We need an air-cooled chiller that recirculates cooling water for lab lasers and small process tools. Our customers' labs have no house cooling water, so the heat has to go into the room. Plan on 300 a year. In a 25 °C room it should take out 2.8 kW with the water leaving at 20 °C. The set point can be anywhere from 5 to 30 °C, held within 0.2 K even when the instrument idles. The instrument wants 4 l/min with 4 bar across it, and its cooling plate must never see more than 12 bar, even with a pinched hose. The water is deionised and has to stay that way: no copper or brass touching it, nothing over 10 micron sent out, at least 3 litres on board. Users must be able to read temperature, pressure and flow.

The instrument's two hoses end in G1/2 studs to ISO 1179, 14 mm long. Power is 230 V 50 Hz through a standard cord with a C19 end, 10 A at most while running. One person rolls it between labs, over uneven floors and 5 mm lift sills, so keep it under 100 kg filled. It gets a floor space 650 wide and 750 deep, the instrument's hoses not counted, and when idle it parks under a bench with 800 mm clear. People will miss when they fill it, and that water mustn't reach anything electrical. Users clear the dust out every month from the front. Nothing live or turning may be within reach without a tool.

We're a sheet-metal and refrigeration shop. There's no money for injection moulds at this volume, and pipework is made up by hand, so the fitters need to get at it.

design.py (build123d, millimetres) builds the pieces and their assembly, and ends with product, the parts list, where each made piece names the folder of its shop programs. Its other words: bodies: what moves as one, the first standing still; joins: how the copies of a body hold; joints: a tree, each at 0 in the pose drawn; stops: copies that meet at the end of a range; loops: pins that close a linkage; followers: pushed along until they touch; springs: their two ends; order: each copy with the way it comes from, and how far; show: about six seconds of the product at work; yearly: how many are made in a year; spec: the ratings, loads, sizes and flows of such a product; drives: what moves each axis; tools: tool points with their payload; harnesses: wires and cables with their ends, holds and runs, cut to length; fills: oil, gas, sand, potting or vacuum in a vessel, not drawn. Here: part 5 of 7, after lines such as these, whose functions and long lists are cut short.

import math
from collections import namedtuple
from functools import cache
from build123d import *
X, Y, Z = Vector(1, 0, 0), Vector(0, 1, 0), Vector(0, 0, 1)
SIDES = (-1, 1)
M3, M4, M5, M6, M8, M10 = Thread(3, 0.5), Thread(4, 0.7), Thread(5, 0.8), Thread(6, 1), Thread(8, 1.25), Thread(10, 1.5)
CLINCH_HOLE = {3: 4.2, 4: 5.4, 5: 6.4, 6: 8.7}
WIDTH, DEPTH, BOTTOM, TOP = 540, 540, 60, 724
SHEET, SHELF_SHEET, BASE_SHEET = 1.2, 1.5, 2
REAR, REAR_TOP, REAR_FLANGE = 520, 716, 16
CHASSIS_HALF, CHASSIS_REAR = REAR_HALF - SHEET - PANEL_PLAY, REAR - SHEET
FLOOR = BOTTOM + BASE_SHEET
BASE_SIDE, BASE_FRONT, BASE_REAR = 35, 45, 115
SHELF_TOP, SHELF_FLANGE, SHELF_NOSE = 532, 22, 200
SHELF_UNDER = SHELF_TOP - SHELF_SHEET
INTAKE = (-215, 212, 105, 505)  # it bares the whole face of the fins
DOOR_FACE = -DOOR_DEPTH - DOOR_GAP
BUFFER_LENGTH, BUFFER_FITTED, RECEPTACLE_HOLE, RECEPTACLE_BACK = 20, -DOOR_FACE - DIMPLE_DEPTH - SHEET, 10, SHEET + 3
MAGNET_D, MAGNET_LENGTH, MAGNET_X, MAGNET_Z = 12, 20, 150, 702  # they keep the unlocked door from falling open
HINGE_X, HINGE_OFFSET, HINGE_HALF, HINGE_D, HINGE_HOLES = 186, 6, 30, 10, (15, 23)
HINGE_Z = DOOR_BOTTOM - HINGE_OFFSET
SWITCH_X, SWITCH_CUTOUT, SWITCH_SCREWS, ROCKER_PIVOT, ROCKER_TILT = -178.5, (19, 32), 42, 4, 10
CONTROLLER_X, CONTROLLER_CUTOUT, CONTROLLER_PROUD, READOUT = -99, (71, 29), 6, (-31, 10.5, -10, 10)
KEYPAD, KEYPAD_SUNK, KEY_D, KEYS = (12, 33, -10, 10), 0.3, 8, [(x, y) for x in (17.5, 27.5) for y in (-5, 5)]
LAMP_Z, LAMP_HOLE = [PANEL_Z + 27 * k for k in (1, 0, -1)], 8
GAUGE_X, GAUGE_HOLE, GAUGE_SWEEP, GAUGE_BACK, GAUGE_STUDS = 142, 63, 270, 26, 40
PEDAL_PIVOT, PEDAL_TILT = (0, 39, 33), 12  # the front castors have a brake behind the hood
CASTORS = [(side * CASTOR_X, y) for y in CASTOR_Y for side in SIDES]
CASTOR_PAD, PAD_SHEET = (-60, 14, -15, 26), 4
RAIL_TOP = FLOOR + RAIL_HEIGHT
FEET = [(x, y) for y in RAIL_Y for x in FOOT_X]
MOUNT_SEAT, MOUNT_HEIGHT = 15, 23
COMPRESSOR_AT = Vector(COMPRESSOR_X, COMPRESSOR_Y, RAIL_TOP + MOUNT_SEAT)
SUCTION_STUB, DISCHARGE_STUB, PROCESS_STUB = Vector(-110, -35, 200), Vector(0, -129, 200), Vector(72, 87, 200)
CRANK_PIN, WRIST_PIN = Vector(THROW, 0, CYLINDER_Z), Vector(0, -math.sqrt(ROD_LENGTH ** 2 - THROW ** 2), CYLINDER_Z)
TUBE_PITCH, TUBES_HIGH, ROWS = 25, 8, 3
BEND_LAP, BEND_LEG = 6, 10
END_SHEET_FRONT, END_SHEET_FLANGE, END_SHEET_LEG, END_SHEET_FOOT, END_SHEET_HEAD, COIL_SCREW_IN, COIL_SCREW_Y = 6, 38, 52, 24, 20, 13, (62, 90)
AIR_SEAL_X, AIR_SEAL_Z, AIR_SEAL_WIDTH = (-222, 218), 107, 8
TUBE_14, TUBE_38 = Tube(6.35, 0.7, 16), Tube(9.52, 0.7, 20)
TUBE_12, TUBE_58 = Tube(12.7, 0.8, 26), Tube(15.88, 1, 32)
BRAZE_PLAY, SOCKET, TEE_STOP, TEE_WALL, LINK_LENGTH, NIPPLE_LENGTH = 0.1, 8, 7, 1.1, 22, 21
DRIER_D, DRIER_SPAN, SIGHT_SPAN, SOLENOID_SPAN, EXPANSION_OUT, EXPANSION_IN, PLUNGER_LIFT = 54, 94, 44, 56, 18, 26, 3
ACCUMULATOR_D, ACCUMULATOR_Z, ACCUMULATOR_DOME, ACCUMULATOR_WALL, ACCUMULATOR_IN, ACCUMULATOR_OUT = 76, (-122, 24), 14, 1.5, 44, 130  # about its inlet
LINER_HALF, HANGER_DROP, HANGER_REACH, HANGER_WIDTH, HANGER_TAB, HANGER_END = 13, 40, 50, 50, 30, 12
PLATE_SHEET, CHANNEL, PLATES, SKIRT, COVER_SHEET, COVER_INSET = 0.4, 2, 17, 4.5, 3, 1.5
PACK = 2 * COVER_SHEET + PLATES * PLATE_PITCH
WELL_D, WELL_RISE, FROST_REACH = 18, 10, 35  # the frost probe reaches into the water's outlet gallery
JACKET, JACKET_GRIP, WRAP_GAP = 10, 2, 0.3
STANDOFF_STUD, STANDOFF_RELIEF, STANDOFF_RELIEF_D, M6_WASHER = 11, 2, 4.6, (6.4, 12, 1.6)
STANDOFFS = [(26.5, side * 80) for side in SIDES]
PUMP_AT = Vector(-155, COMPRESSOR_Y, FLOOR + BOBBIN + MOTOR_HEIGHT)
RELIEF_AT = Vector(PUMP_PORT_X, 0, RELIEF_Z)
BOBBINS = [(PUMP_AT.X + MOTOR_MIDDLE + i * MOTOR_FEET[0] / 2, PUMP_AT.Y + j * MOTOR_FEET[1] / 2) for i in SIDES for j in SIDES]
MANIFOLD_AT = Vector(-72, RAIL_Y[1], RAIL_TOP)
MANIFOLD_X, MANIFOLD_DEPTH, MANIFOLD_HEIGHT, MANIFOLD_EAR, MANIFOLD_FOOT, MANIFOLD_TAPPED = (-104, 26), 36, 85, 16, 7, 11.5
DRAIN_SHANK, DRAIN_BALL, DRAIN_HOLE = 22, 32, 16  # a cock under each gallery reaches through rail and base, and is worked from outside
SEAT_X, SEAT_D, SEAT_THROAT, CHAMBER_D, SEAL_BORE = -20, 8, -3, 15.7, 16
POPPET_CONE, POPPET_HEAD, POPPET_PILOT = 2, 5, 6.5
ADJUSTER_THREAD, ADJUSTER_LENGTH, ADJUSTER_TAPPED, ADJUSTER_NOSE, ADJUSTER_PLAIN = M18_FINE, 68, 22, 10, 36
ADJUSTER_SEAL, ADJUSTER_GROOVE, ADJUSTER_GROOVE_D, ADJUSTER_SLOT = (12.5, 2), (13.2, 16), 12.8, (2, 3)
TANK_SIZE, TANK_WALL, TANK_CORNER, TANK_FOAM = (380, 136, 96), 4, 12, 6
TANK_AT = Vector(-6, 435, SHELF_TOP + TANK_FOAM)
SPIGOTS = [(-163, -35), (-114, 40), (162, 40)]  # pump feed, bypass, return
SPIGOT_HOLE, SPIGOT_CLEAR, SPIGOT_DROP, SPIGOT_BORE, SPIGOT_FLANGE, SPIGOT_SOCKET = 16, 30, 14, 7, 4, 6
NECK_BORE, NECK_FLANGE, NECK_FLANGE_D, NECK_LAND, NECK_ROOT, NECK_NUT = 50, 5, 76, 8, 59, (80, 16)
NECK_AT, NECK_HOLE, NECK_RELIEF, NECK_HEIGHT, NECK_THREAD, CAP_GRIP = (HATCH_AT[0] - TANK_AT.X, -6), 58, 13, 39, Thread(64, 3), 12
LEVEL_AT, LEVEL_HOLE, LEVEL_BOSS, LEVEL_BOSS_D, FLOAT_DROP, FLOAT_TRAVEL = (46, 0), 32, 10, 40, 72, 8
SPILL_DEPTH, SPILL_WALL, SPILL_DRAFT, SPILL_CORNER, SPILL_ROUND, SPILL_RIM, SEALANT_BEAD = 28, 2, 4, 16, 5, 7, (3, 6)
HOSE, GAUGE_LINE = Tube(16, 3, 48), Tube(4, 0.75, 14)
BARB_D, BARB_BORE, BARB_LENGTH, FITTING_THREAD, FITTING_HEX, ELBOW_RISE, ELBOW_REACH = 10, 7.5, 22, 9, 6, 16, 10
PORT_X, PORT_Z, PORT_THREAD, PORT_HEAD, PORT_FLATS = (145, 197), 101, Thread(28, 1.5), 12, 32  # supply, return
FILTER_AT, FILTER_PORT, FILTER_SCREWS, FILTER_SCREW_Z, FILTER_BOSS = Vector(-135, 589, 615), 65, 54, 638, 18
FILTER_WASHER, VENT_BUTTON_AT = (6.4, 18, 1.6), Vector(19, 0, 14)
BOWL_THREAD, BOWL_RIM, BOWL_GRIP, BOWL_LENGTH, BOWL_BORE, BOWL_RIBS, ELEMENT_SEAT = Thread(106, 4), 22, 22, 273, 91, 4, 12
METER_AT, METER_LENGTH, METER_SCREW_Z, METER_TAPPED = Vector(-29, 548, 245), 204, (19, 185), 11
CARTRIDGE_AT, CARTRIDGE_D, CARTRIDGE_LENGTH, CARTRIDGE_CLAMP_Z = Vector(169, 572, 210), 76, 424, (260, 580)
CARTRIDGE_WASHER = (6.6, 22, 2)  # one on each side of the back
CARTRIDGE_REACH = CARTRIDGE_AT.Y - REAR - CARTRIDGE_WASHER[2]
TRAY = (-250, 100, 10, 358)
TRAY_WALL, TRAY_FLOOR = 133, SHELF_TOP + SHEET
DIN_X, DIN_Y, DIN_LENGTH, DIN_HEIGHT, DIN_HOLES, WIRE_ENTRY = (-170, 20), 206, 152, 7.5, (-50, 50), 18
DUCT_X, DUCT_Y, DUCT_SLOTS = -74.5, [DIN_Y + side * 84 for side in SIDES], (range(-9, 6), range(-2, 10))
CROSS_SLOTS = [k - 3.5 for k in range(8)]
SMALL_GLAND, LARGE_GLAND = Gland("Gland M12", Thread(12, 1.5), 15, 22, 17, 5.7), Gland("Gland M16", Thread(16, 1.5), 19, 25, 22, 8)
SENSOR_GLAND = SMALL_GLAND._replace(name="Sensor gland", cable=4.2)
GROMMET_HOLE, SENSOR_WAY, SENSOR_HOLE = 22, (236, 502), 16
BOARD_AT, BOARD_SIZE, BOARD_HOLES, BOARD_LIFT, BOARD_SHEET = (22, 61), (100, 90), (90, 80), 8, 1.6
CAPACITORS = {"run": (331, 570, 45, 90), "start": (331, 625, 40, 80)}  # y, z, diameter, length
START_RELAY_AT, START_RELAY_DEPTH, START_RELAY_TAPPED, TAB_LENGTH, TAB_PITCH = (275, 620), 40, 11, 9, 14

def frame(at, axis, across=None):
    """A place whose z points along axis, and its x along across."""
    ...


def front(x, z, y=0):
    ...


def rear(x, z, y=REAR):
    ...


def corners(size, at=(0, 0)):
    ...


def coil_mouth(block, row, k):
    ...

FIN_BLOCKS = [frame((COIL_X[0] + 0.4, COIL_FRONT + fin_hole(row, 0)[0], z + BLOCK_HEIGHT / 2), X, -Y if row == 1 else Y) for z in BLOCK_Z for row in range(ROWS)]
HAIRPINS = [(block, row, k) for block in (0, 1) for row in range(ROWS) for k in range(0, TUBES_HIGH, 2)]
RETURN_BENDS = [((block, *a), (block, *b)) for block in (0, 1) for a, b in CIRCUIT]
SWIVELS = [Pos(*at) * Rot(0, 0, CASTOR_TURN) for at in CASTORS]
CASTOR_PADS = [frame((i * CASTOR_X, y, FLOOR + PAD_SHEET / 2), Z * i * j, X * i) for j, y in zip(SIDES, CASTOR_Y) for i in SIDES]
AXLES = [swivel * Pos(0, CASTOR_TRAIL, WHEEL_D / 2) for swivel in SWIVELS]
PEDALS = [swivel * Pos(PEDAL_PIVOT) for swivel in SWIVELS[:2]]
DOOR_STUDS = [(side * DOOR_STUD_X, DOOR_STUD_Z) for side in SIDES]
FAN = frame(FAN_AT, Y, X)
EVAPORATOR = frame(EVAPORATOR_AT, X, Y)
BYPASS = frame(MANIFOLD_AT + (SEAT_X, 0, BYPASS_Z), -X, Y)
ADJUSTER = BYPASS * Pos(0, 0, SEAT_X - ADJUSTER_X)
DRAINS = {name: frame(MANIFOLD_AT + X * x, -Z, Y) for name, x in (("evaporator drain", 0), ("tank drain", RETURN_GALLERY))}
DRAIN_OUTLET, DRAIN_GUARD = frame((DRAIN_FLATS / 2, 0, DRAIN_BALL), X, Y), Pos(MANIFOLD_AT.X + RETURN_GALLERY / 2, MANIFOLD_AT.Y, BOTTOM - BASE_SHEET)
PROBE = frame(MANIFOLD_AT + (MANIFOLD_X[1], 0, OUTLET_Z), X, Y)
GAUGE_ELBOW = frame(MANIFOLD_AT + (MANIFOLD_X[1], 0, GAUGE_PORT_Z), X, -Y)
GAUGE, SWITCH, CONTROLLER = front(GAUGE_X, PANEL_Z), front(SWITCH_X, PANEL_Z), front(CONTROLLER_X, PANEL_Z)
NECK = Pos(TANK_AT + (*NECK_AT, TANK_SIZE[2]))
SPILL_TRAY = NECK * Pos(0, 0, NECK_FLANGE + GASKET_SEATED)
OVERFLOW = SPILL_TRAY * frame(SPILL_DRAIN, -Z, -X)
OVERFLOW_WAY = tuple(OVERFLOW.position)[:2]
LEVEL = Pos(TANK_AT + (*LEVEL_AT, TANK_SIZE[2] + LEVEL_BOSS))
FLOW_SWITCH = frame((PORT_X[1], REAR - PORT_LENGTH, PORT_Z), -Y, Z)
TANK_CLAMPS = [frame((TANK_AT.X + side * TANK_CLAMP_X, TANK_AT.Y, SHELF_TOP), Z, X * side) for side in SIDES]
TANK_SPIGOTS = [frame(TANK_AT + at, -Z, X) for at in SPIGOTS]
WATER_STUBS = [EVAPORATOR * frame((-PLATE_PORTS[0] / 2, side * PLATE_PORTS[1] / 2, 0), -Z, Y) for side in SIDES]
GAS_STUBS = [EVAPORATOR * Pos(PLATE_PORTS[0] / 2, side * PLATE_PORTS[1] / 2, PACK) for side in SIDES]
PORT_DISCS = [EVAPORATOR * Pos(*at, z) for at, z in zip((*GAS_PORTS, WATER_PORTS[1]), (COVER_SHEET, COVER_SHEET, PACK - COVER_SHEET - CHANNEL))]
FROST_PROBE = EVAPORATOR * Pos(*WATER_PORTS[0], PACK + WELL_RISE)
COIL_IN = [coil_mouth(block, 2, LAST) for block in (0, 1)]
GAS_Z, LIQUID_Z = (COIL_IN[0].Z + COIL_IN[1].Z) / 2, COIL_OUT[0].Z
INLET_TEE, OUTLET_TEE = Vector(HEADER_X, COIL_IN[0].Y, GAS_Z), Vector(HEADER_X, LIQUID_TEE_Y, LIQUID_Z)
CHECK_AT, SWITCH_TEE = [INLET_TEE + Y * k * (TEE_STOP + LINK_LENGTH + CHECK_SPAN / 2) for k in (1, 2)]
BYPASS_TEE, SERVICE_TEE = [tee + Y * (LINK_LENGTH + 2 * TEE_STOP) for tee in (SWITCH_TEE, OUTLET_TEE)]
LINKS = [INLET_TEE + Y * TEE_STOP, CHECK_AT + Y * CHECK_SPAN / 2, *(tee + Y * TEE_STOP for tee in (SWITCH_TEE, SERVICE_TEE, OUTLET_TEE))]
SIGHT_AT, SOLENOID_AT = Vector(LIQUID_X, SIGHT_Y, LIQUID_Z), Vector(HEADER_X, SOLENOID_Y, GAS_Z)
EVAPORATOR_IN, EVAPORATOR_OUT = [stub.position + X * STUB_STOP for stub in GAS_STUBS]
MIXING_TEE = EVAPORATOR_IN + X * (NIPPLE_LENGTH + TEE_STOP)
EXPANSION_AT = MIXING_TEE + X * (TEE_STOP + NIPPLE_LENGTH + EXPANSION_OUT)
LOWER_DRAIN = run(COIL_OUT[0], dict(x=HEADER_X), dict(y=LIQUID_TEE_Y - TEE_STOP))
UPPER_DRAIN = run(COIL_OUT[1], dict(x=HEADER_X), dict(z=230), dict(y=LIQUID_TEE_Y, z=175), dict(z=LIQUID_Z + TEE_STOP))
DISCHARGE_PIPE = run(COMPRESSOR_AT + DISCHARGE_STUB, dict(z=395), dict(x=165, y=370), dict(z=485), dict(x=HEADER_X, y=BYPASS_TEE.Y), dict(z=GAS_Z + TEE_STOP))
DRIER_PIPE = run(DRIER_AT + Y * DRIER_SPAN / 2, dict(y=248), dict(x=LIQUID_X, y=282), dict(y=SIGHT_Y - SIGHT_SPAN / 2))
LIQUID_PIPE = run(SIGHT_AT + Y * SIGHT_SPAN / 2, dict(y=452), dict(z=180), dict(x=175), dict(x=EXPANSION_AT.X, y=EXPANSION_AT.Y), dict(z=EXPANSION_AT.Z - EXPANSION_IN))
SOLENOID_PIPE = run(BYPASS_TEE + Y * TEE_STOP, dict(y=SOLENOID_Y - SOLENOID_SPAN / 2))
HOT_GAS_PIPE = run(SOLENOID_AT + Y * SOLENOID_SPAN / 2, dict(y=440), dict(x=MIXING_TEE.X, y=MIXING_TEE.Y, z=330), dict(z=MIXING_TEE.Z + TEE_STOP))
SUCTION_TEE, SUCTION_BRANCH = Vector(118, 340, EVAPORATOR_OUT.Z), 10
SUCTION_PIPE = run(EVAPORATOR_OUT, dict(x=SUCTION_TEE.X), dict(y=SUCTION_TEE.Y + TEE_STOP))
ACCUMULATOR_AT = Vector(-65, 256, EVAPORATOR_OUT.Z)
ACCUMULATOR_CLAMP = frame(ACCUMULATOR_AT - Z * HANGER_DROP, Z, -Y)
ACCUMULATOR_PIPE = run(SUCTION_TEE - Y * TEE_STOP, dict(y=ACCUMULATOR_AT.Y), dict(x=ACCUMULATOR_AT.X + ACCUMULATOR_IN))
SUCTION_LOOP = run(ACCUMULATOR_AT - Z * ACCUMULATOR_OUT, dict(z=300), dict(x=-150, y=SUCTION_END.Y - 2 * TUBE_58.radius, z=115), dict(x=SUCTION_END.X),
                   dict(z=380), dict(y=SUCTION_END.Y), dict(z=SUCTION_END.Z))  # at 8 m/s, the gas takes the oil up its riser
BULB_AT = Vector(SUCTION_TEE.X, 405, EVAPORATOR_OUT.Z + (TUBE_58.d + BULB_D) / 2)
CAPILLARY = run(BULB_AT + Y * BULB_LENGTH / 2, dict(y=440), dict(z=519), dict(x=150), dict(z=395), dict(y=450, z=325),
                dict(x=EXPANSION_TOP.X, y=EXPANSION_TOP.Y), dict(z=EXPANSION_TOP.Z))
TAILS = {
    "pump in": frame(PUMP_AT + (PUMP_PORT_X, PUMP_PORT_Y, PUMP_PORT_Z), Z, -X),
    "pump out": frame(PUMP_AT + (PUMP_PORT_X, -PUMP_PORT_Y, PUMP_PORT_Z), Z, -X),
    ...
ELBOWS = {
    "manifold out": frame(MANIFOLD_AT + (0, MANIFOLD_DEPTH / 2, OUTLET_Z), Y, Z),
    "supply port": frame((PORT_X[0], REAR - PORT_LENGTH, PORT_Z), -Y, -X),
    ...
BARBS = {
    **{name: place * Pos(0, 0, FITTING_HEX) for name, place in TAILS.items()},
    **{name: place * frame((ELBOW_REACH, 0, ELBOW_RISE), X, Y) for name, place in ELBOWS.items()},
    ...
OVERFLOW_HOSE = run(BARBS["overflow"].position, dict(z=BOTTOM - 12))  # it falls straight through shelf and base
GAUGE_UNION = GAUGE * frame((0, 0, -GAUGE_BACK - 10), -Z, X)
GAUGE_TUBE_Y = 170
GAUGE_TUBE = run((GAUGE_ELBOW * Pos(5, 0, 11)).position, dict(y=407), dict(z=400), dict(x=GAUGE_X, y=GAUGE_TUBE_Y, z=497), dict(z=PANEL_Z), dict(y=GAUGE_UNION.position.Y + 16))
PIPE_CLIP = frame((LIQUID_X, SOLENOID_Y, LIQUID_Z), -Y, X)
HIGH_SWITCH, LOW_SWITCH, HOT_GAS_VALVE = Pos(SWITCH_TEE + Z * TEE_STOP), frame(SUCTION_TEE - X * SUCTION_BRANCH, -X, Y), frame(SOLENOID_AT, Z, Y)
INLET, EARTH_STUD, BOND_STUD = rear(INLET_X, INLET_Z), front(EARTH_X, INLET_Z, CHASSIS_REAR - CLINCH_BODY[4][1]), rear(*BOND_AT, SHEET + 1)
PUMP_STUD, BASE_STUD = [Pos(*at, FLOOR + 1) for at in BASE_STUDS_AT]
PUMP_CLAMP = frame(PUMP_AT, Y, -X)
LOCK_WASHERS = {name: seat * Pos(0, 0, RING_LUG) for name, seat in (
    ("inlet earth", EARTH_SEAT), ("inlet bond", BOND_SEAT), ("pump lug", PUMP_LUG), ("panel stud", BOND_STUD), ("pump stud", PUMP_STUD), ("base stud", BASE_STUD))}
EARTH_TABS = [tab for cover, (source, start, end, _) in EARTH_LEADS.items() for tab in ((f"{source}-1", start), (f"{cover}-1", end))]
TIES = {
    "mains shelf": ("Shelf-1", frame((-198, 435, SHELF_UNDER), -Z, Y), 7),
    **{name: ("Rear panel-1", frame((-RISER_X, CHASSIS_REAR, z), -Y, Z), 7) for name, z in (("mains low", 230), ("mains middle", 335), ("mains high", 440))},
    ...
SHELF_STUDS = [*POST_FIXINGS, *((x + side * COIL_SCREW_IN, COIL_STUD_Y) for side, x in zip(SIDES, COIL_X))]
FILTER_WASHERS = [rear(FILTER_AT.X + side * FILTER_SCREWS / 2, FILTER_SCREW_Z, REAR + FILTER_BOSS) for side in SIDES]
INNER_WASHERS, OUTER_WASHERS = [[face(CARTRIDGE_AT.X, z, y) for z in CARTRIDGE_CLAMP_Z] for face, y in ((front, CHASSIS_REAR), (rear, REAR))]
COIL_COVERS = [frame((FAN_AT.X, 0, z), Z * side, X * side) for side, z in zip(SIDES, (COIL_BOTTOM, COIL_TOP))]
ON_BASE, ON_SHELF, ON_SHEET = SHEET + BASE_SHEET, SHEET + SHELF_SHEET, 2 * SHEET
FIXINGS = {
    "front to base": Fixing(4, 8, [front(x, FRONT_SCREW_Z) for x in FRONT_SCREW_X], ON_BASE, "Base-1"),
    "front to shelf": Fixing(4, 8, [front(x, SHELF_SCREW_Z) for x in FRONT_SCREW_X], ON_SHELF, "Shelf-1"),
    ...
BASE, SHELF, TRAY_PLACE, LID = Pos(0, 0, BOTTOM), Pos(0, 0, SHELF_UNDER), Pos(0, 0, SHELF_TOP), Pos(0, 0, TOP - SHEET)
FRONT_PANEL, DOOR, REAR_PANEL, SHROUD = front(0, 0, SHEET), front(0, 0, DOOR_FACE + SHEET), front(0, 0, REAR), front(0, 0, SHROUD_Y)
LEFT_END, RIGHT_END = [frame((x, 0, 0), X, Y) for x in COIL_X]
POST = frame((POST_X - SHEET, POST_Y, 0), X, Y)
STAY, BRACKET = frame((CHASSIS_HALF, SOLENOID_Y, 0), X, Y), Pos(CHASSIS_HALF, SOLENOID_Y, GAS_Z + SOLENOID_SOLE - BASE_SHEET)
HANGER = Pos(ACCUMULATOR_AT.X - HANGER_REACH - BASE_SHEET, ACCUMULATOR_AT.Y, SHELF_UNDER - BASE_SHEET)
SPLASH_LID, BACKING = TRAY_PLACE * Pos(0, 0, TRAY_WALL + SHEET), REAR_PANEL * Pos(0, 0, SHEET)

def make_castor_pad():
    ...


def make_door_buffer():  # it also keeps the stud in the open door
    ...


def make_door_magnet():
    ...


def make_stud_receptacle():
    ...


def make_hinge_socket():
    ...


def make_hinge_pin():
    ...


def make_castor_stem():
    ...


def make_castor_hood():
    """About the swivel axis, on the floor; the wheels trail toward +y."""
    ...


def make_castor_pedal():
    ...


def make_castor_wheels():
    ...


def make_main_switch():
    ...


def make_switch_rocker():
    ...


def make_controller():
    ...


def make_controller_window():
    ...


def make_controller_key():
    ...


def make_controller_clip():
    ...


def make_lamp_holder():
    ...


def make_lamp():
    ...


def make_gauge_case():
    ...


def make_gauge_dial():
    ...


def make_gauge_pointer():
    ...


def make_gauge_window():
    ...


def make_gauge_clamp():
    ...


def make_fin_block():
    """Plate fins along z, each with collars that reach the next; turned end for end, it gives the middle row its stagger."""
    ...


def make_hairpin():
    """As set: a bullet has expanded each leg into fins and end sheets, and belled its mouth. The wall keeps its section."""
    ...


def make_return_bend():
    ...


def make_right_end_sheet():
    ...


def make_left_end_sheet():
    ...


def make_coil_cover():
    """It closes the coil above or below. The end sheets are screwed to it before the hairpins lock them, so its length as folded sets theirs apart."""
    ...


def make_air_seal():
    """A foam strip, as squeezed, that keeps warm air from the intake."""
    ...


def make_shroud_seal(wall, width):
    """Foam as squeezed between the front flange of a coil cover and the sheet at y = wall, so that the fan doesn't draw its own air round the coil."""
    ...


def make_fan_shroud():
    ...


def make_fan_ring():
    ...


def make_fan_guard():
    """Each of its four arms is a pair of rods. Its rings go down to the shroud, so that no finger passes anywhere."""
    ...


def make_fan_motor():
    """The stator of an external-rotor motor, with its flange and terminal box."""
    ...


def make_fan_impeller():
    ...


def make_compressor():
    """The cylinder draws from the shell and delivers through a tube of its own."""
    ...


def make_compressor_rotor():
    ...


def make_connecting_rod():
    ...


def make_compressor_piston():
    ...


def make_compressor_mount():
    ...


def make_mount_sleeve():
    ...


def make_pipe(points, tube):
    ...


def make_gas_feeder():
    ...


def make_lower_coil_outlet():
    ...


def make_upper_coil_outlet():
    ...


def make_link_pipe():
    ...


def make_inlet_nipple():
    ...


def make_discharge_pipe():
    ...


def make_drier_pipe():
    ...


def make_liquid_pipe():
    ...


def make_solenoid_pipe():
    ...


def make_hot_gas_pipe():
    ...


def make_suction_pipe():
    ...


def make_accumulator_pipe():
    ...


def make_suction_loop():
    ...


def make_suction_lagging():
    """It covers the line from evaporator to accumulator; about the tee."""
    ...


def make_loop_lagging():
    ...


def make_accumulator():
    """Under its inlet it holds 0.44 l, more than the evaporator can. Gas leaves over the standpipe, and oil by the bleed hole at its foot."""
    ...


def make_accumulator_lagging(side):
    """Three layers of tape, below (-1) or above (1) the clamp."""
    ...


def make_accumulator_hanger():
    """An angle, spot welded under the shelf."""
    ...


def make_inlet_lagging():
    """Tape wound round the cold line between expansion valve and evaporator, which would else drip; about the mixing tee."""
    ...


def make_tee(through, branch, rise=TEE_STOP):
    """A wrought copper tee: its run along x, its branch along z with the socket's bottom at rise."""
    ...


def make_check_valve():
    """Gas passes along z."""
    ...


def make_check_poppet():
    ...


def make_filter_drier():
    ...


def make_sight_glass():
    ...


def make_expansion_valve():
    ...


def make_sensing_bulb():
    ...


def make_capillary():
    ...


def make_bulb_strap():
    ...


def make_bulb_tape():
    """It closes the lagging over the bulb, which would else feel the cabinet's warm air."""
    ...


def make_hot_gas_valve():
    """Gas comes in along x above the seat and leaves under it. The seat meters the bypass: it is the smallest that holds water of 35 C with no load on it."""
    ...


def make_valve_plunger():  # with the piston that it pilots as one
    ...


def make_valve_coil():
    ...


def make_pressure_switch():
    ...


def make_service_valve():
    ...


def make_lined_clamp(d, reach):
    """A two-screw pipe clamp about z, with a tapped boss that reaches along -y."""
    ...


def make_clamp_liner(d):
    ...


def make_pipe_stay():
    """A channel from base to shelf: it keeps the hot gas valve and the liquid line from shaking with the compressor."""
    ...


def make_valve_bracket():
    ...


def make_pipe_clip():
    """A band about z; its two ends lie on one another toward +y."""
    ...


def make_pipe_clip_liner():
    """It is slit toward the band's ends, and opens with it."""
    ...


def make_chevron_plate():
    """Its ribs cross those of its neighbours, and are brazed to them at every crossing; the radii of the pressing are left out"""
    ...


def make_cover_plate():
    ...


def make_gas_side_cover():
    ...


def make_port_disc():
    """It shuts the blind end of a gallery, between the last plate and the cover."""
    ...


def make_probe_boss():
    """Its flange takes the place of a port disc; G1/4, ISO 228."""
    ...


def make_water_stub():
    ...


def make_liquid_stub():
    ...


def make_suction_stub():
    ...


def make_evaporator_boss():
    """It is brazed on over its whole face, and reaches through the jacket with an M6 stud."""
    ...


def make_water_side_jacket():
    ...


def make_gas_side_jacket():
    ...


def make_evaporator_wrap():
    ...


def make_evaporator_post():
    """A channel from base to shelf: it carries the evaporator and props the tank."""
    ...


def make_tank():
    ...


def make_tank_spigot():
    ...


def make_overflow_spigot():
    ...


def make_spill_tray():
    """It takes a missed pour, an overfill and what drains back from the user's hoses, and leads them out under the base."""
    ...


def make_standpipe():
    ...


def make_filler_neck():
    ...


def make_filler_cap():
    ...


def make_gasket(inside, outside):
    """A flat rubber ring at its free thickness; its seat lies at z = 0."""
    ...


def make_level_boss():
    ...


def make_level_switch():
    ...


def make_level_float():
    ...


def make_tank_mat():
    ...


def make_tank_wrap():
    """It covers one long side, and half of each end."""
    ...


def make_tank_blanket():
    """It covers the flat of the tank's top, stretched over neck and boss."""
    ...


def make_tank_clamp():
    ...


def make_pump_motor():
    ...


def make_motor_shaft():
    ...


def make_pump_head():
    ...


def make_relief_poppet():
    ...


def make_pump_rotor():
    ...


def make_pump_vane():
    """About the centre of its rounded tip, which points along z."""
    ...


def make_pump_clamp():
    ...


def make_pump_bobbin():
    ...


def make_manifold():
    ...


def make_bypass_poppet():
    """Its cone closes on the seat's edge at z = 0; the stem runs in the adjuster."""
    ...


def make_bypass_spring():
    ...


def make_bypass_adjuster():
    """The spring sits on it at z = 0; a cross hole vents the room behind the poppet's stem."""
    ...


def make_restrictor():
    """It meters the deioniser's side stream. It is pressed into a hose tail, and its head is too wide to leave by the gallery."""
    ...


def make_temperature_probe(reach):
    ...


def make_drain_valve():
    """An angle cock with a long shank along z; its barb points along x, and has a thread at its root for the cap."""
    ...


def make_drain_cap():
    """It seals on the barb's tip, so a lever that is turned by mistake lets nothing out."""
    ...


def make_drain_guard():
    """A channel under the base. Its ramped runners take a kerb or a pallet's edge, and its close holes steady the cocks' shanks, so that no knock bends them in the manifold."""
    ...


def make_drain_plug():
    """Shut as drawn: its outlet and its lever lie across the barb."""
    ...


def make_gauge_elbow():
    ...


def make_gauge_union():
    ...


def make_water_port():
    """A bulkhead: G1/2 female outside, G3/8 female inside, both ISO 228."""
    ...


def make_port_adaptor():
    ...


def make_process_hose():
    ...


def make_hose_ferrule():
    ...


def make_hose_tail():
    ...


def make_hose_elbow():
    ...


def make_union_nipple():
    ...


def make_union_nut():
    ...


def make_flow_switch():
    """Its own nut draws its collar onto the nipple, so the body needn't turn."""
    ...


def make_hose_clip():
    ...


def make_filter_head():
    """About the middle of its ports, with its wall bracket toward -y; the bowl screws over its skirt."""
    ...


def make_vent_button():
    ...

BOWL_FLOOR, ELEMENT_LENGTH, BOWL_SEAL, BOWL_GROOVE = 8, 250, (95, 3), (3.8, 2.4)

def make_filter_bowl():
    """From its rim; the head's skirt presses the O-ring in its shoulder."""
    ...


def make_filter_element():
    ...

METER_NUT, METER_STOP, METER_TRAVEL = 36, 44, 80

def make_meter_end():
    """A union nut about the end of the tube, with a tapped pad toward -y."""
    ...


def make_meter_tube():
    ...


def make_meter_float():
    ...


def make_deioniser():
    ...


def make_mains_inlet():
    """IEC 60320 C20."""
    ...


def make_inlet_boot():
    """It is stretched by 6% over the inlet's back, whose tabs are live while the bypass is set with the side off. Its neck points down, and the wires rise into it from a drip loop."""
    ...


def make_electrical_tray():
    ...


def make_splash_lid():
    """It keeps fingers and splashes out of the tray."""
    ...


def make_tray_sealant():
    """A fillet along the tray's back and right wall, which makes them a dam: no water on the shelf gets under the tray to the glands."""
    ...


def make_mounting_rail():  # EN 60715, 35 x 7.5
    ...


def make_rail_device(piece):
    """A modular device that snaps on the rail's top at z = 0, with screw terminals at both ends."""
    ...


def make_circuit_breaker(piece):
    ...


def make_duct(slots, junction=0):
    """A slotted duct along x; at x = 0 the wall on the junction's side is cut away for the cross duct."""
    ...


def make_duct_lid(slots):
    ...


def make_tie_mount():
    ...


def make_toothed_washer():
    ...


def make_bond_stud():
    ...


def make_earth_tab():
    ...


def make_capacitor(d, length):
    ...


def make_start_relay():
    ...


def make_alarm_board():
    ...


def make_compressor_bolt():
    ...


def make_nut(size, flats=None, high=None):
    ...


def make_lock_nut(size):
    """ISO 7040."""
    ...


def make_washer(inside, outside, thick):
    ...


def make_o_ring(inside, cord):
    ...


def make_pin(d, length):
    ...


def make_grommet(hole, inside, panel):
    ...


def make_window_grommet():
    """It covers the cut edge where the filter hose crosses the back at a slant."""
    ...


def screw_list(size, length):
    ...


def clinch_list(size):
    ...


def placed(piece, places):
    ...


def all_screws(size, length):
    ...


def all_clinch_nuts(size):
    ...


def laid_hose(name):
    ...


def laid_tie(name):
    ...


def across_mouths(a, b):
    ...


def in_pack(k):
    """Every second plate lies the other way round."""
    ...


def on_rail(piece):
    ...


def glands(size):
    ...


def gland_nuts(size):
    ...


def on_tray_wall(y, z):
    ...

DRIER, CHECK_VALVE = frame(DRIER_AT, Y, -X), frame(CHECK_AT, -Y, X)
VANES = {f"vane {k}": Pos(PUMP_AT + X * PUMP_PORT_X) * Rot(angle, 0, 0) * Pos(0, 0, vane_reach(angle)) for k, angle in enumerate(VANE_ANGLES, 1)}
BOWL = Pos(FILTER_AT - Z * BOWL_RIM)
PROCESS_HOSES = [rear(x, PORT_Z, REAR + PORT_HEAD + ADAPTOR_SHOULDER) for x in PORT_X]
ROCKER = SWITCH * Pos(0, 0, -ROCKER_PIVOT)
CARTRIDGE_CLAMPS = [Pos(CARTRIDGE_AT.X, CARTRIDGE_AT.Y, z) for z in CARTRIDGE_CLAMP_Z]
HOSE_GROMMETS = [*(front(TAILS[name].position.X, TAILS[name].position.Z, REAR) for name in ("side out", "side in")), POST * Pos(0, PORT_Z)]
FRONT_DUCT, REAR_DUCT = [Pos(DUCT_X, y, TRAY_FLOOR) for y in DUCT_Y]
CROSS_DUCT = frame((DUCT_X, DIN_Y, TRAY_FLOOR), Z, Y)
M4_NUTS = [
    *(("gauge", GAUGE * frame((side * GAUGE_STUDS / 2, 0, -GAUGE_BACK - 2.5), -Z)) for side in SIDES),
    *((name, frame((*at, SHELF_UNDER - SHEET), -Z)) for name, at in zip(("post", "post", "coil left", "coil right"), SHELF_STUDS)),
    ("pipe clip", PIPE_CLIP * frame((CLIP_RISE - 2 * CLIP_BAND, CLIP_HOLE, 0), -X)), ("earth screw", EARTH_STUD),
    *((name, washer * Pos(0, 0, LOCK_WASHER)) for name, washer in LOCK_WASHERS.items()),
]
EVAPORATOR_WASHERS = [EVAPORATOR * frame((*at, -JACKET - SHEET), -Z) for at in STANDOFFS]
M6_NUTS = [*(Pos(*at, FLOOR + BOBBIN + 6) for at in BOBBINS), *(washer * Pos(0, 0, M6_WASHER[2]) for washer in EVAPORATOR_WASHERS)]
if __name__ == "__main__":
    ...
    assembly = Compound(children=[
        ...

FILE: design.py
        *placed(make_door_buffer(), [rear(*at, -BUFFER_FITTED) for at in DOOR_STUDS]),  # Door buffer
        *placed(make_door_magnet(), [rear(side * MAGNET_X, MAGNET_Z, DOOR_FACE + SHEET) for side in SIDES]),  # Door magnet
        *placed(make_stud_receptacle(), [front(*at) for at in DOOR_STUDS]),  # Stud receptacle
        *placed(make_hinge_socket(), [frame((side * HINGE_X, -HINGE_OFFSET, HINGE_Z), X, Y) for side in SIDES]),  # Hinge socket
        *placed(make_hinge_pin(), [frame((side * HINGE_X, -HINGE_OFFSET, HINGE_Z), -X, Z) for side in SIDES]),  # Hinge pin
        *placed(make_castor_stem(), [Pos(*at, BOTTOM) for at in CASTORS]),  # Castor stem
        *placed(make_castor_hood(), SWIVELS),  # Castor hood
        *placed(make_castor_wheels(), AXLES),  # Castor wheels
        *placed(make_castor_pedal(), [pedal * Rot(PEDAL_TILT, 0, 0) for pedal in PEDALS]),  # Castor pedal
        *placed(make_castor_pad(), CASTOR_PADS),  # Castor pad
        *placed(make_lock_nut(10), [Pos(*at, FLOOR + PAD_SHEET) for at in CASTORS]),  # Nut M10

        SWITCH * make_main_switch(),  # Main switch-1
        ROCKER * Rot(-ROCKER_TILT, 0, 0) * make_switch_rocker(),  # Switch rocker-1
        CONTROLLER * make_controller(),  # Controller-1
        CONTROLLER * Pos(0, 0, CONTROLLER_PROUD - 1) * make_controller_window(),  # Controller window-1
        *placed(make_controller_key(), [CONTROLLER * Pos(*at, CONTROLLER_PROUD - KEYPAD_SUNK) for at in KEYS]),  # Controller key
        CONTROLLER * Pos(0, 0, -SHEET) * make_controller_clip(),  # Controller clip-1
        *placed(make_lamp_holder(), [front(0, z) for z in LAMP_Z]),  # Lamp holder
        *placed(make_lamp(), [front(0, z) for z in LAMP_Z]),  # Lamp
        GAUGE * make_gauge_case(),  # Gauge case-1
        GAUGE * Pos(0, 0, -4) * make_gauge_dial(),  # Gauge dial-1
        GAUGE * Rot(0, 0, 90 + GAUGE_SWEEP / 2) * make_gauge_pointer(),  # Gauge pointer-1
        GAUGE * Pos(0, 0, 2) * make_gauge_window(),  # Gauge window-1
        GAUGE * make_gauge_clamp(),  # Gauge clamp-1
        GAUGE_UNION * make_gauge_union(),  # Gauge union-1

        *placed(make_fin_block(), FIN_BLOCKS),  # Fin block
        *placed(make_hairpin(), [frame(coil_mouth(*at) + (BEND_LAP, 0, TUBE_PITCH / 2), -X, Z) for at in HAIRPINS]),  # Hairpin
        *placed(make_return_bend(), [across_mouths(*pair) for pair in RETURN_BENDS]),  # Return bend
        LEFT_END * make_left_end_sheet(),  # Left end sheet-1
        RIGHT_END * make_right_end_sheet(),  # Right end sheet-1
        *placed(make_coil_cover(), COIL_COVERS),  # Coil cover
        *placed(make_air_seal(), [front(x, AIR_SEAL_Z, END_SHEET_FRONT) for x in AIR_SEAL_X]),  # Air seal
        Pos(0, 0, INTAKE[3]) * make_shroud_seal(SHEET, SHELF_TOP - SHELF_FLANGE - INTAKE[3]),  # Upper shroud seal-1
        Pos(0, 0, BOTTOM + BASE_FRONT - AIR_SEAL_WIDTH) * make_shroud_seal(ON_BASE, AIR_SEAL_WIDTH),  # Lower shroud seal-1
        SHROUD * make_fan_shroud(),  # Fan shroud-1
        FAN * make_fan_ring(),  # Fan ring-1
        FAN * make_fan_guard(),  # Fan guard-1
        FAN * make_fan_motor(),  # Fan motor-1
        FAN * make_fan_impeller(),  # Fan impeller-1

        Pos(COMPRESSOR_AT) * make_compressor(),  # Compressor-1
        Pos(COMPRESSOR_AT) * make_compressor_rotor(),  # Compressor rotor-1
        frame(COMPRESSOR_AT + CRANK_PIN, Z, WRIST_PIN - CRANK_PIN) * make_connecting_rod(),  # Connecting rod-1
        Pos(COMPRESSOR_AT + WRIST_PIN) * make_compressor_piston(),  # Compressor piston-1
        *placed(make_compressor_mount(), [Pos(*at, RAIL_TOP) for at in FEET]),  # Compressor mount
        *placed(make_mount_sleeve(), [Pos(*at, RAIL_TOP) for at in FEET]),  # Mount sleeve
        *placed(make_washer(8.4, 24, 2), [Pos(*at, RAIL_TOP + MOUNT_HEIGHT) for at in FEET]),  # Mount washer
        *placed(make_compressor_bolt(), [Pos(*at, RAIL_TOP + MOUNT_HEIGHT + 2) for at in FEET]),  # Compressor bolt
        *placed(make_nut(8, 14, 6.5), [frame((*at, RAIL_TOP - BASE_SHEET), -Z) for at in FEET]),  # Weld nut

        Pos(DISCHARGE_PIPE[0]) * make_discharge_pipe(),  # Discharge pipe-1
        *placed(make_link_pipe(), [Pos(at) for at in LINKS]),  # Link pipe
        CHECK_VALVE * make_check_valve(),  # Check valve-1
        CHECK_VALVE * make_check_poppet(),  # Check poppet-1
        *placed(make_gas_feeder(), [Pos(COIL_IN[0]), Pos(COIL_IN[1]) * Rot(180, 0, 0)]),  # Gas feeder
        Pos(LOWER_DRAIN[0]) * make_lower_coil_outlet(),  # Lower coil outlet-1
        Pos(UPPER_DRAIN[0]) * make_upper_coil_outlet(),  # Upper coil outlet-1
        Pos(DRIER_PIPE[0]) * make_drier_pipe(),  # Drier pipe-1
        Pos(LIQUID_PIPE[0]) * make_liquid_pipe(),  # Liquid pipe-1
        *placed(make_inlet_nipple(), [Pos(EVAPORATOR_IN), Pos(MIXING_TEE + X * TEE_STOP)]),  # Inlet nipple
        Pos(SOLENOID_PIPE[0]) * make_solenoid_pipe(),  # Solenoid pipe-1
        Pos(HOT_GAS_PIPE[0]) * make_hot_gas_pipe(),  # Hot gas pipe-1
        Pos(SUCTION_PIPE[0]) * make_suction_pipe(),  # Suction pipe-1
        Pos(SUCTION_LOOP[0]) * make_suction_loop(),  # Suction loop-1
        Pos(SUCTION_TEE) * make_suction_lagging(),  # Suction lagging-1
        Pos(SUCTION_LOOP[0]) * make_loop_lagging(),  # Loop lagging-1
        Pos(ACCUMULATOR_PIPE[0]) * make_accumulator_pipe(),  # Accumulator pipe-1
        Pos(ACCUMULATOR_AT) * make_accumulator(),  # Accumulator-1
        Pos(ACCUMULATOR_AT) * make_accumulator_lagging(1),  # Upper accumulator lagging-1
        Pos(ACCUMULATOR_AT) * make_accumulator_lagging(-1),  # Lower accumulator lagging-1
        ACCUMULATOR_CLAMP * make_clamp_liner(ACCUMULATOR_D),  # Accumulator liner-1
        ACCUMULATOR_CLAMP * make_lined_clamp(ACCUMULATOR_D, HANGER_REACH),  # Accumulator clamp-1
        HANGER * make_accumulator_hanger(),  # Accumulator hanger-1
        frame(SUCTION_TEE, -X, Y) * make_tee(TUBE_58, TUBE_14, SUCTION_BRANCH),  # Suction tee-1
        *placed(make_tee(TUBE_38, TUBE_38), [frame(INLET_TEE, Y, Z), frame(BYPASS_TEE, Z, Y), frame(OUTLET_TEE, Z, Y)]),  # Equal tee
        *placed(make_tee(TUBE_38, TUBE_14), [frame(at, Z, Y) for at in (SWITCH_TEE, SERVICE_TEE)]),  # Access tee
        frame(MIXING_TEE, Z, X) * make_tee(TUBE_12, TUBE_38),  # Mixing tee-1
        Pos(MIXING_TEE) * make_inlet_lagging(),  # Inlet lagging-1
        DRIER * make_filter_drier(),  # Filter drier-1
        DRIER * make_clamp_liner(DRIER_D),  # Drier liner-1
        DRIER * make_lined_clamp(DRIER_D, LIQUID_Z - FLOOR),  # Drier clamp-1
        frame(SIGHT_AT, X, Y) * make_sight_glass(),  # Sight glass-1
        Pos(EXPANSION_AT) * make_expansion_valve(),  # Expansion valve-1
        Pos(CAPILLARY[0]) * make_capillary(),  # Capillary-1

        Pos(BULB_AT) * make_sensing_bulb(),  # Sensing bulb-1
        Pos(BULB_AT) * make_bulb_strap(),  # Bulb strap-1
        frame((BULB_AT.X, BULB_AT.Y, EVAPORATOR_OUT.Z), -Y, X) * make_bulb_tape(),  # Bulb tape-1
        HOT_GAS_VALVE * make_hot_gas_valve(),  # Hot gas valve-1
        HOT_GAS_VALVE * make_valve_plunger(),  # Valve plunger-1
        HOT_GAS_VALVE * make_valve_coil(),  # Valve coil-1
        STAY * make_pipe_stay(),  # Pipe stay-1
        BRACKET * make_valve_bracket(),  # Valve bracket-1
        PIPE_CLIP * make_pipe_clip(),  # Pipe clip-1
        PIPE_CLIP * make_pipe_clip_liner(),  # Pipe clip liner-1
        HIGH_SWITCH * make_pressure_switch(),  # High pressure switch-1
        LOW_SWITCH * make_pressure_switch(),  # Low pressure switch-1
        *placed(make_service_valve(), [Pos(SERVICE_TEE + Z * TEE_STOP), Pos(COMPRESSOR_AT + PROCESS_STUB)]),  # Service valve

        EVAPORATOR * make_cover_plate(),  # Cover plate-1
        *placed(make_chevron_plate(), [in_pack(k) for k in range(PLATES)]),  # Chevron plate
        EVAPORATOR * Pos(0, 0, PACK - COVER_SHEET) * make_gas_side_cover(),  # Gas side cover-1
        *placed(make_port_disc(), PORT_DISCS),  # Port disc
        FROST_PROBE * make_probe_boss(),  # Probe boss-1
        FROST_PROBE * make_temperature_probe(FROST_REACH),  # Frost probe-1
        *placed(make_water_stub(), WATER_STUBS),  # Water stub
        GAS_STUBS[0] * make_liquid_stub(),  # Liquid stub-1
        GAS_STUBS[1] * make_suction_stub(),  # Suction stub-1
        *placed(make_evaporator_boss(), [EVAPORATOR * frame((*at, 0), -Z) for at in STANDOFFS]),  # Evaporator boss
        EVAPORATOR * Pos(0, 0, -JACKET) * make_water_side_jacket(),  # Water side jacket-1
        EVAPORATOR * Pos(0, 0, PACK) * make_gas_side_jacket(),  # Gas side jacket-1
        EVAPORATOR * make_evaporator_wrap(),  # Evaporator wrap-1
        POST * make_evaporator_post(),  # Evaporator post-1
        *placed(make_washer(*M6_WASHER), EVAPORATOR_WASHERS),  # Washer M6

        Pos(TANK_AT) * make_tank(),  # Tank-1
        *placed(make_tank_spigot(), TANK_SPIGOTS),  # Tank spigot
        Pos(TANK_AT + (*SPIGOTS[2], -SPIGOT_SOCKET)) * make_standpipe(),  # Standpipe-1
        NECK * make_filler_neck(),  # Filler neck-1
        NECK * Pos(0, 0, NECK_HEIGHT) * make_filler_cap(),  # Filler cap-1
        NECK * Pos(0, 0, NECK_HEIGHT) * make_gasket(NECK_BORE, NECK_THREAD.d),  # Cap gasket-1
        NECK * Pos(0, 0, NECK_FLANGE) * make_gasket(NECK_THREAD.d, NECK_FLANGE_D - JACKET_GRIP),  # Neck gasket-1
        SPILL_TRAY * make_spill_tray(),  # Spill tray-1
        SPILL_TRAY * Pos(0, 0, SPILL_WALL) * make_nut(NECK_THREAD.d, *NECK_NUT),  # Neck nut-1
        OVERFLOW * make_overflow_spigot(),  # Overflow spigot-1
        Pos(OVERFLOW_HOSE[0]) * make_pipe(OVERFLOW_HOSE, HOSE),  # Overflow hose-1
        LEVEL * make_level_boss(),  # Level boss-1
        LEVEL * make_level_switch(),  # Level switch-1
        LEVEL * make_gasket(27, 36),  # Level switch gasket-1
        LEVEL * Pos(0, 0, -FLOAT_DROP) * make_level_float(),  # Level float-1
        Pos(TANK_AT - Z * TANK_FOAM) * make_tank_mat(),  # Tank mat-1
        *placed(make_tank_wrap(), [frame(TANK_AT, Z, X * side) for side in SIDES]),  # Tank wrap
        Pos(TANK_AT + Z * TANK_SIZE[2]) * make_tank_blanket(),  # Tank blanket-1
        *placed(make_tank_clamp(), TANK_CLAMPS),  # Tank clamp

        Pos(PUMP_AT) * make_pump_motor(),  # Pump motor-1
        Pos(PUMP_AT) * make_motor_shaft(),  # Motor shaft-1
        Pos(PUMP_AT) * make_pump_head(),  # Pump head-1
        Pos(PUMP_AT) * make_pump_rotor(),  # Pump rotor-1
        *placed(make_pump_vane(), VANES.values()),  # Pump vane
        Pos(PUMP_AT + RELIEF_AT) * make_relief_poppet(),  # Relief poppet-1
        PUMP_CLAMP * make_pump_clamp(),  # Pump clamp-1
        *placed(make_pump_bobbin(), [Pos(*at, FLOOR) for at in BOBBINS]),  # Pump bobbin
        *placed(make_lock_nut(6), M6_NUTS),  # Nut M6

        Pos(MANIFOLD_AT) * make_manifold(),  # Manifold-1
        BYPASS * make_bypass_poppet(),  # Bypass poppet-1
        BYPASS * Pos(0, 0, POPPET_HEAD) * make_bypass_spring(),  # Bypass spring-1
        ADJUSTER * make_bypass_adjuster(),  # Bypass adjuster-1
        ADJUSTER * Pos(0, 0, sum(ADJUSTER_GROOVE) / 2) * make_o_ring(*ADJUSTER_SEAL),  # Adjuster seal-1
        BYPASS * Pos(0, 0, SEAT_X - MANIFOLD_X[0]) * make_nut(ADJUSTER_THREAD.d, 24, 5),  # Adjuster nut-1
        TAILS["side out"] * frame(-Z * FITTING_THREAD, -Z) * make_restrictor(),  # Restrictor-1
        PROBE * make_temperature_probe(MANIFOLD_X[1] + 2),  # Temperature probe-1
        *placed(make_drain_valve(), DRAINS.values()),  # Drain valve
        *placed(make_drain_plug(), [cock * Pos(0, 0, DRAIN_BALL) for cock in DRAINS.values()]),  # Drain lever
        *placed(make_drain_cap(), [cock * DRAIN_OUTLET for cock in DRAINS.values()]),  # Drain cap
        DRAIN_GUARD * make_drain_guard(),  # Drain guard-1
        GAUGE_ELBOW * make_gauge_elbow(),  # Gauge elbow-1
        Pos(GAUGE_TUBE[0]) * make_pipe(GAUGE_TUBE, GAUGE_LINE),  # Gauge tube-1

        *placed(make_water_port(), [rear(x, PORT_Z) for x in PORT_X]),  # Water port
        *placed(make_nut(PORT_THREAD.d, 34, 8), [front(x, PORT_Z, CHASSIS_REAR) for x in PORT_X]),  # Port nut
        *placed(make_port_adaptor(), [rear(x, PORT_Z, REAR + PORT_HEAD) for x in PORT_X]),  # Port adaptor
        *placed(make_process_hose(), PROCESS_HOSES),  # Process hose
        *placed(make_hose_ferrule(), PROCESS_HOSES),  # Hose ferrule
        FLOW_SWITCH * make_union_nipple(),  # Union nipple-1
        FLOW_SWITCH * make_union_nut(),  # Union nut-1
        FLOW_SWITCH * make_flow_switch(),  # Flow switch-1
        *placed(make_hose_tail(), TAILS.values()),  # Hose tail
        *placed(make_hose_elbow(), ELBOWS.values()),  # Hose elbow
        *placed(make_hose_clip(), BARBS.values()),  # Hose clip
        laid_hose("Feed hose"),  # Feed hose-1
        laid_hose("Pump hose"),  # Pump hose-1
        laid_hose("Chilled hose"),  # Chilled hose-1
        laid_hose("Bypass hose"),  # Bypass hose-1
        laid_hose("Return hose"),  # Return hose-1
        laid_hose("Filter hose"),  # Filter hose-1
        laid_hose("Meter hose"),  # Meter hose-1
        laid_hose("Supply hose"),  # Supply hose-1
        laid_hose("Deioniser feed hose"),  # Deioniser feed hose-1
        laid_hose("Deioniser return hose"),  # Deioniser return hose-1
        laid_tie("Upper hose tie"),  # Upper hose tie-1
        laid_tie("Lower hose tie"),  # Lower hose tie-1
        laid_tie("Meter hose tie"),  # Meter hose tie-1
        laid_tie("Filter hose tie"),  # Filter hose tie-1

        Pos(FILTER_AT) * make_filter_head(),  # Filter head-1
        Pos(FILTER_AT + VENT_BUTTON_AT) * make_vent_button(),  # Vent button-1
        *placed(make_washer(*FILTER_WASHER), FILTER_WASHERS),  # Filter washer
        BOWL * make_filter_bowl(),  # Filter bowl-1
        BOWL * Pos(0, 0, -BOWL_GRIP - BOWL_GROOVE[1] / 2) * make_o_ring(*BOWL_SEAL),  # Bowl seal-1
        Pos(FILTER_AT - Z * ELEMENT_SEAT) * make_filter_element(),  # Filter element-1
        *placed(make_meter_end(), [Pos(METER_AT), frame(METER_AT + Z * METER_LENGTH, -Z, -X)]),  # Meter end
        Pos(METER_AT) * make_meter_tube(),  # Meter tube-1
        Pos(METER_AT + Z * METER_STOP) * make_meter_float(),  # Meter float-1
        Pos(CARTRIDGE_AT) * make_deioniser(),  # Deioniser-1
        *placed(make_clamp_liner(CARTRIDGE_D), CARTRIDGE_CLAMPS),  # Cartridge liner
        *placed(make_lined_clamp(CARTRIDGE_D, CARTRIDGE_REACH), CARTRIDGE_CLAMPS),  # Cartridge clamp
        *placed(make_washer(*CARTRIDGE_WASHER), [*INNER_WASHERS, *OUTER_WASHERS]),  # Cartridge washer

        INLET * make_mains_inlet(),  # Mains inlet-1
        INLET * make_inlet_boot(),  # Inlet boot-1
        TRAY_PLACE * make_electrical_tray(),  # Electrical tray-1
        SPLASH_LID * make_splash_lid(),  # Splash lid-1
        TRAY_PLACE * make_tray_sealant(),  # Tray sealant-1
        *placed(make_mounting_rail(), [Pos(x, DIN_Y, TRAY_FLOOR) for x in DIN_X]),  # Mounting rail
        *placed(make_rail_device("End stop"), on_rail("End stop")),  # End stop
        *placed(make_rail_device("Earth terminal"), on_rail("Earth terminal")),  # Earth terminal
        *placed(make_rail_device("Twin terminal"), on_rail("Twin terminal")),  # Twin terminal
        *placed(make_rail_device("Triple terminal"), on_rail("Triple terminal")),  # Triple terminal
        *placed(make_rail_device("Neutral block"), on_rail("Neutral block")),  # Neutral block
        *placed(make_circuit_breaker("Motor breaker"), on_rail("Motor breaker")),  # Motor breaker
        *placed(make_circuit_breaker("Control breaker"), on_rail("Control breaker")),  # Control breaker
        *placed(make_rail_device("Contactor"), on_rail("Contactor")),  # Contactor
        *placed(make_rail_device("Pump relay"), on_rail("Pump relay")),  # Pump relay
        *placed(make_rail_device("Valve relay"), on_rail("Valve relay")),  # Valve relay
        *placed(make_rail_device("Power supply"), on_rail("Power supply")),  # Power supply
        *placed(make_rail_device("Restart timer"), on_rail("Restart timer")),  # Restart timer
        FRONT_DUCT * make_duct(DUCT_SLOTS[0], 1),  # Front duct-1
        REAR_DUCT * make_duct(DUCT_SLOTS[1], -1),  # Rear duct-1
        CROSS_DUCT * make_duct(CROSS_SLOTS),  # Cross duct-1
        FRONT_DUCT * make_duct_lid(DUCT_SLOTS[0]),  # Front duct lid-1
        REAR_DUCT * make_duct_lid(DUCT_SLOTS[1]),  # Rear duct lid-1
        CROSS_DUCT * make_duct_lid(CROSS_SLOTS),  # Cross duct lid-1
        *glands(SMALL_GLAND),  # Gland M12
        *glands(SENSOR_GLAND),  # Sensor gland
        *glands(LARGE_GLAND),  # Gland M16
        *gland_nuts(SMALL_GLAND),  # Gland nut M12
        *gland_nuts(LARGE_GLAND),  # Gland nut M16
        *placed(make_tie_mount(), [place for _, place, _ in TIES.values()]),  # Tie mount
        *placed(make_bond_stud(), [BOND_STUD, PUMP_STUD, BASE_STUD]),  # Earth stud
        *placed(make_earth_tab(), [place for _, place in EARTH_TABS]),  # Earth tab
        *placed(make_toothed_washer(), LOCK_WASHERS.values()),  # Toothed washer
        on_tray_wall(*CAPACITORS["run"][:2]) * make_capacitor(*CAPACITORS["run"][2:]),  # Run capacitor-1
        on_tray_wall(*CAPACITORS["start"][:2]) * make_capacitor(*CAPACITORS["start"][2:]),  # Start capacitor-1
        *placed(make_nut(8), [frame((TRAY[1], y, z), X) for y, z, *_ in CAPACITORS.values()]),  # Nut M8
        on_tray_wall(*START_RELAY_AT) * make_start_relay(),  # Start relay-1
        Pos(*BOARD_AT, SHELF_TOP + BOARD_LIFT) * make_alarm_board(),  # Alarm board-1
        *placed(make_washer(M3.d, CLINCH_HOLE[3], BOARD_LIFT), [Pos(*at, SHELF_TOP) for at in corners(BOARD_HOLES, BOARD_AT)]),  # Standoff

        *placed(make_grommet(GROMMET_HOLE, HOSE.d, SHEET), HOSE_GROMMETS),  # Grommet
        *placed(make_grommet(GROMMET_HOLE, HOSE.d, BASE_SHEET), [Pos(*OVERFLOW_WAY, top - BASE_SHEET) for top in (FLOOR, SHELF_TOP)]),  # Overflow grommet
        REAR_PANEL * make_window_grommet(),  # Window grommet-1
        Pos(*SENSOR_WAY, SHELF_UNDER) * make_grommet(SENSOR_HOLE, 12, SHELF_SHEET),  # Cable grommet-1
        Pos(GAUGE_X, GAUGE_TUBE_Y, SHELF_UNDER) * make_grommet(10, GAUGE_LINE.d, SHELF_SHEET),  # Tube grommet-1
        *placed(make_pin(M4.d, 12), [frame((*at, SHELF_TOP), -Z) for at in SHELF_STUDS]),  # Shelf stud
        *placed(make_nut(4), [seat for _, seat in M4_NUTS]),  # Nut M4
        *all_screws(3, 6),  # Screw M3x6
        *all_screws(3, 8),  # Screw M3x8
        *all_screws(4, 8),  # Screw M4x8
        *all_screws(4, 10),  # Screw M4x10
        *all_screws(4, 16),  # Screw M4x16
        *all_screws(4, 20),  # Screw M4x20
        *all_screws(5, 10),  # Screw M5x10
        *all_screws(5, 16),  # Screw M5x16
        *all_screws(6, 8),  # Screw M6x8
        *all_screws(6, 12),  # Screw M6x12
        *all_screws(6, 30),  # Screw M6x30
        *all_clinch_nuts(3),  # Clinch nut M3
        *all_clinch_nuts(4),  # Clinch nut M4
        *all_clinch_nuts(5),  # Clinch nut M5
        *all_clinch_nuts(6),  # Clinch nut M6
    ])


# ---------------------------------------------------------------- pieces


def copies(name, count, first=1):
    return [f"{name}-{k}" for k in range(first, first + count)]


def screws(name):
    size, length = FIXINGS[name][:2]
    return [f"Screw M{size}x{length}-{k}" for k, (owner, _) in enumerate(screw_list(size, length), 1) if owner == name]


def clinch_nuts(name):
    size = FIXINGS[name].size
    return [f"Clinch nut M{size}-{k}" for k, (owner, _) in enumerate(clinch_list(size), 1) if owner == name]


def nuts(name):
    return [f"Nut M4-{k}" for k, (owner, _) in enumerate(M4_NUTS, 1) if owner == name]


def fitting(name):
    return f"Hose tail-{list(TAILS).index(name) + 1}" if name in TAILS else f"Hose elbow-{list(ELBOWS).index(name) + 1}"


def clip(name):
    return f"Hose clip-{list(BARBS).index(name) + 1}"


def hairpin(block, row, k):
    return f"Hairpin-{HAIRPINS.index((block, row, k - k % 2)) + 1}"
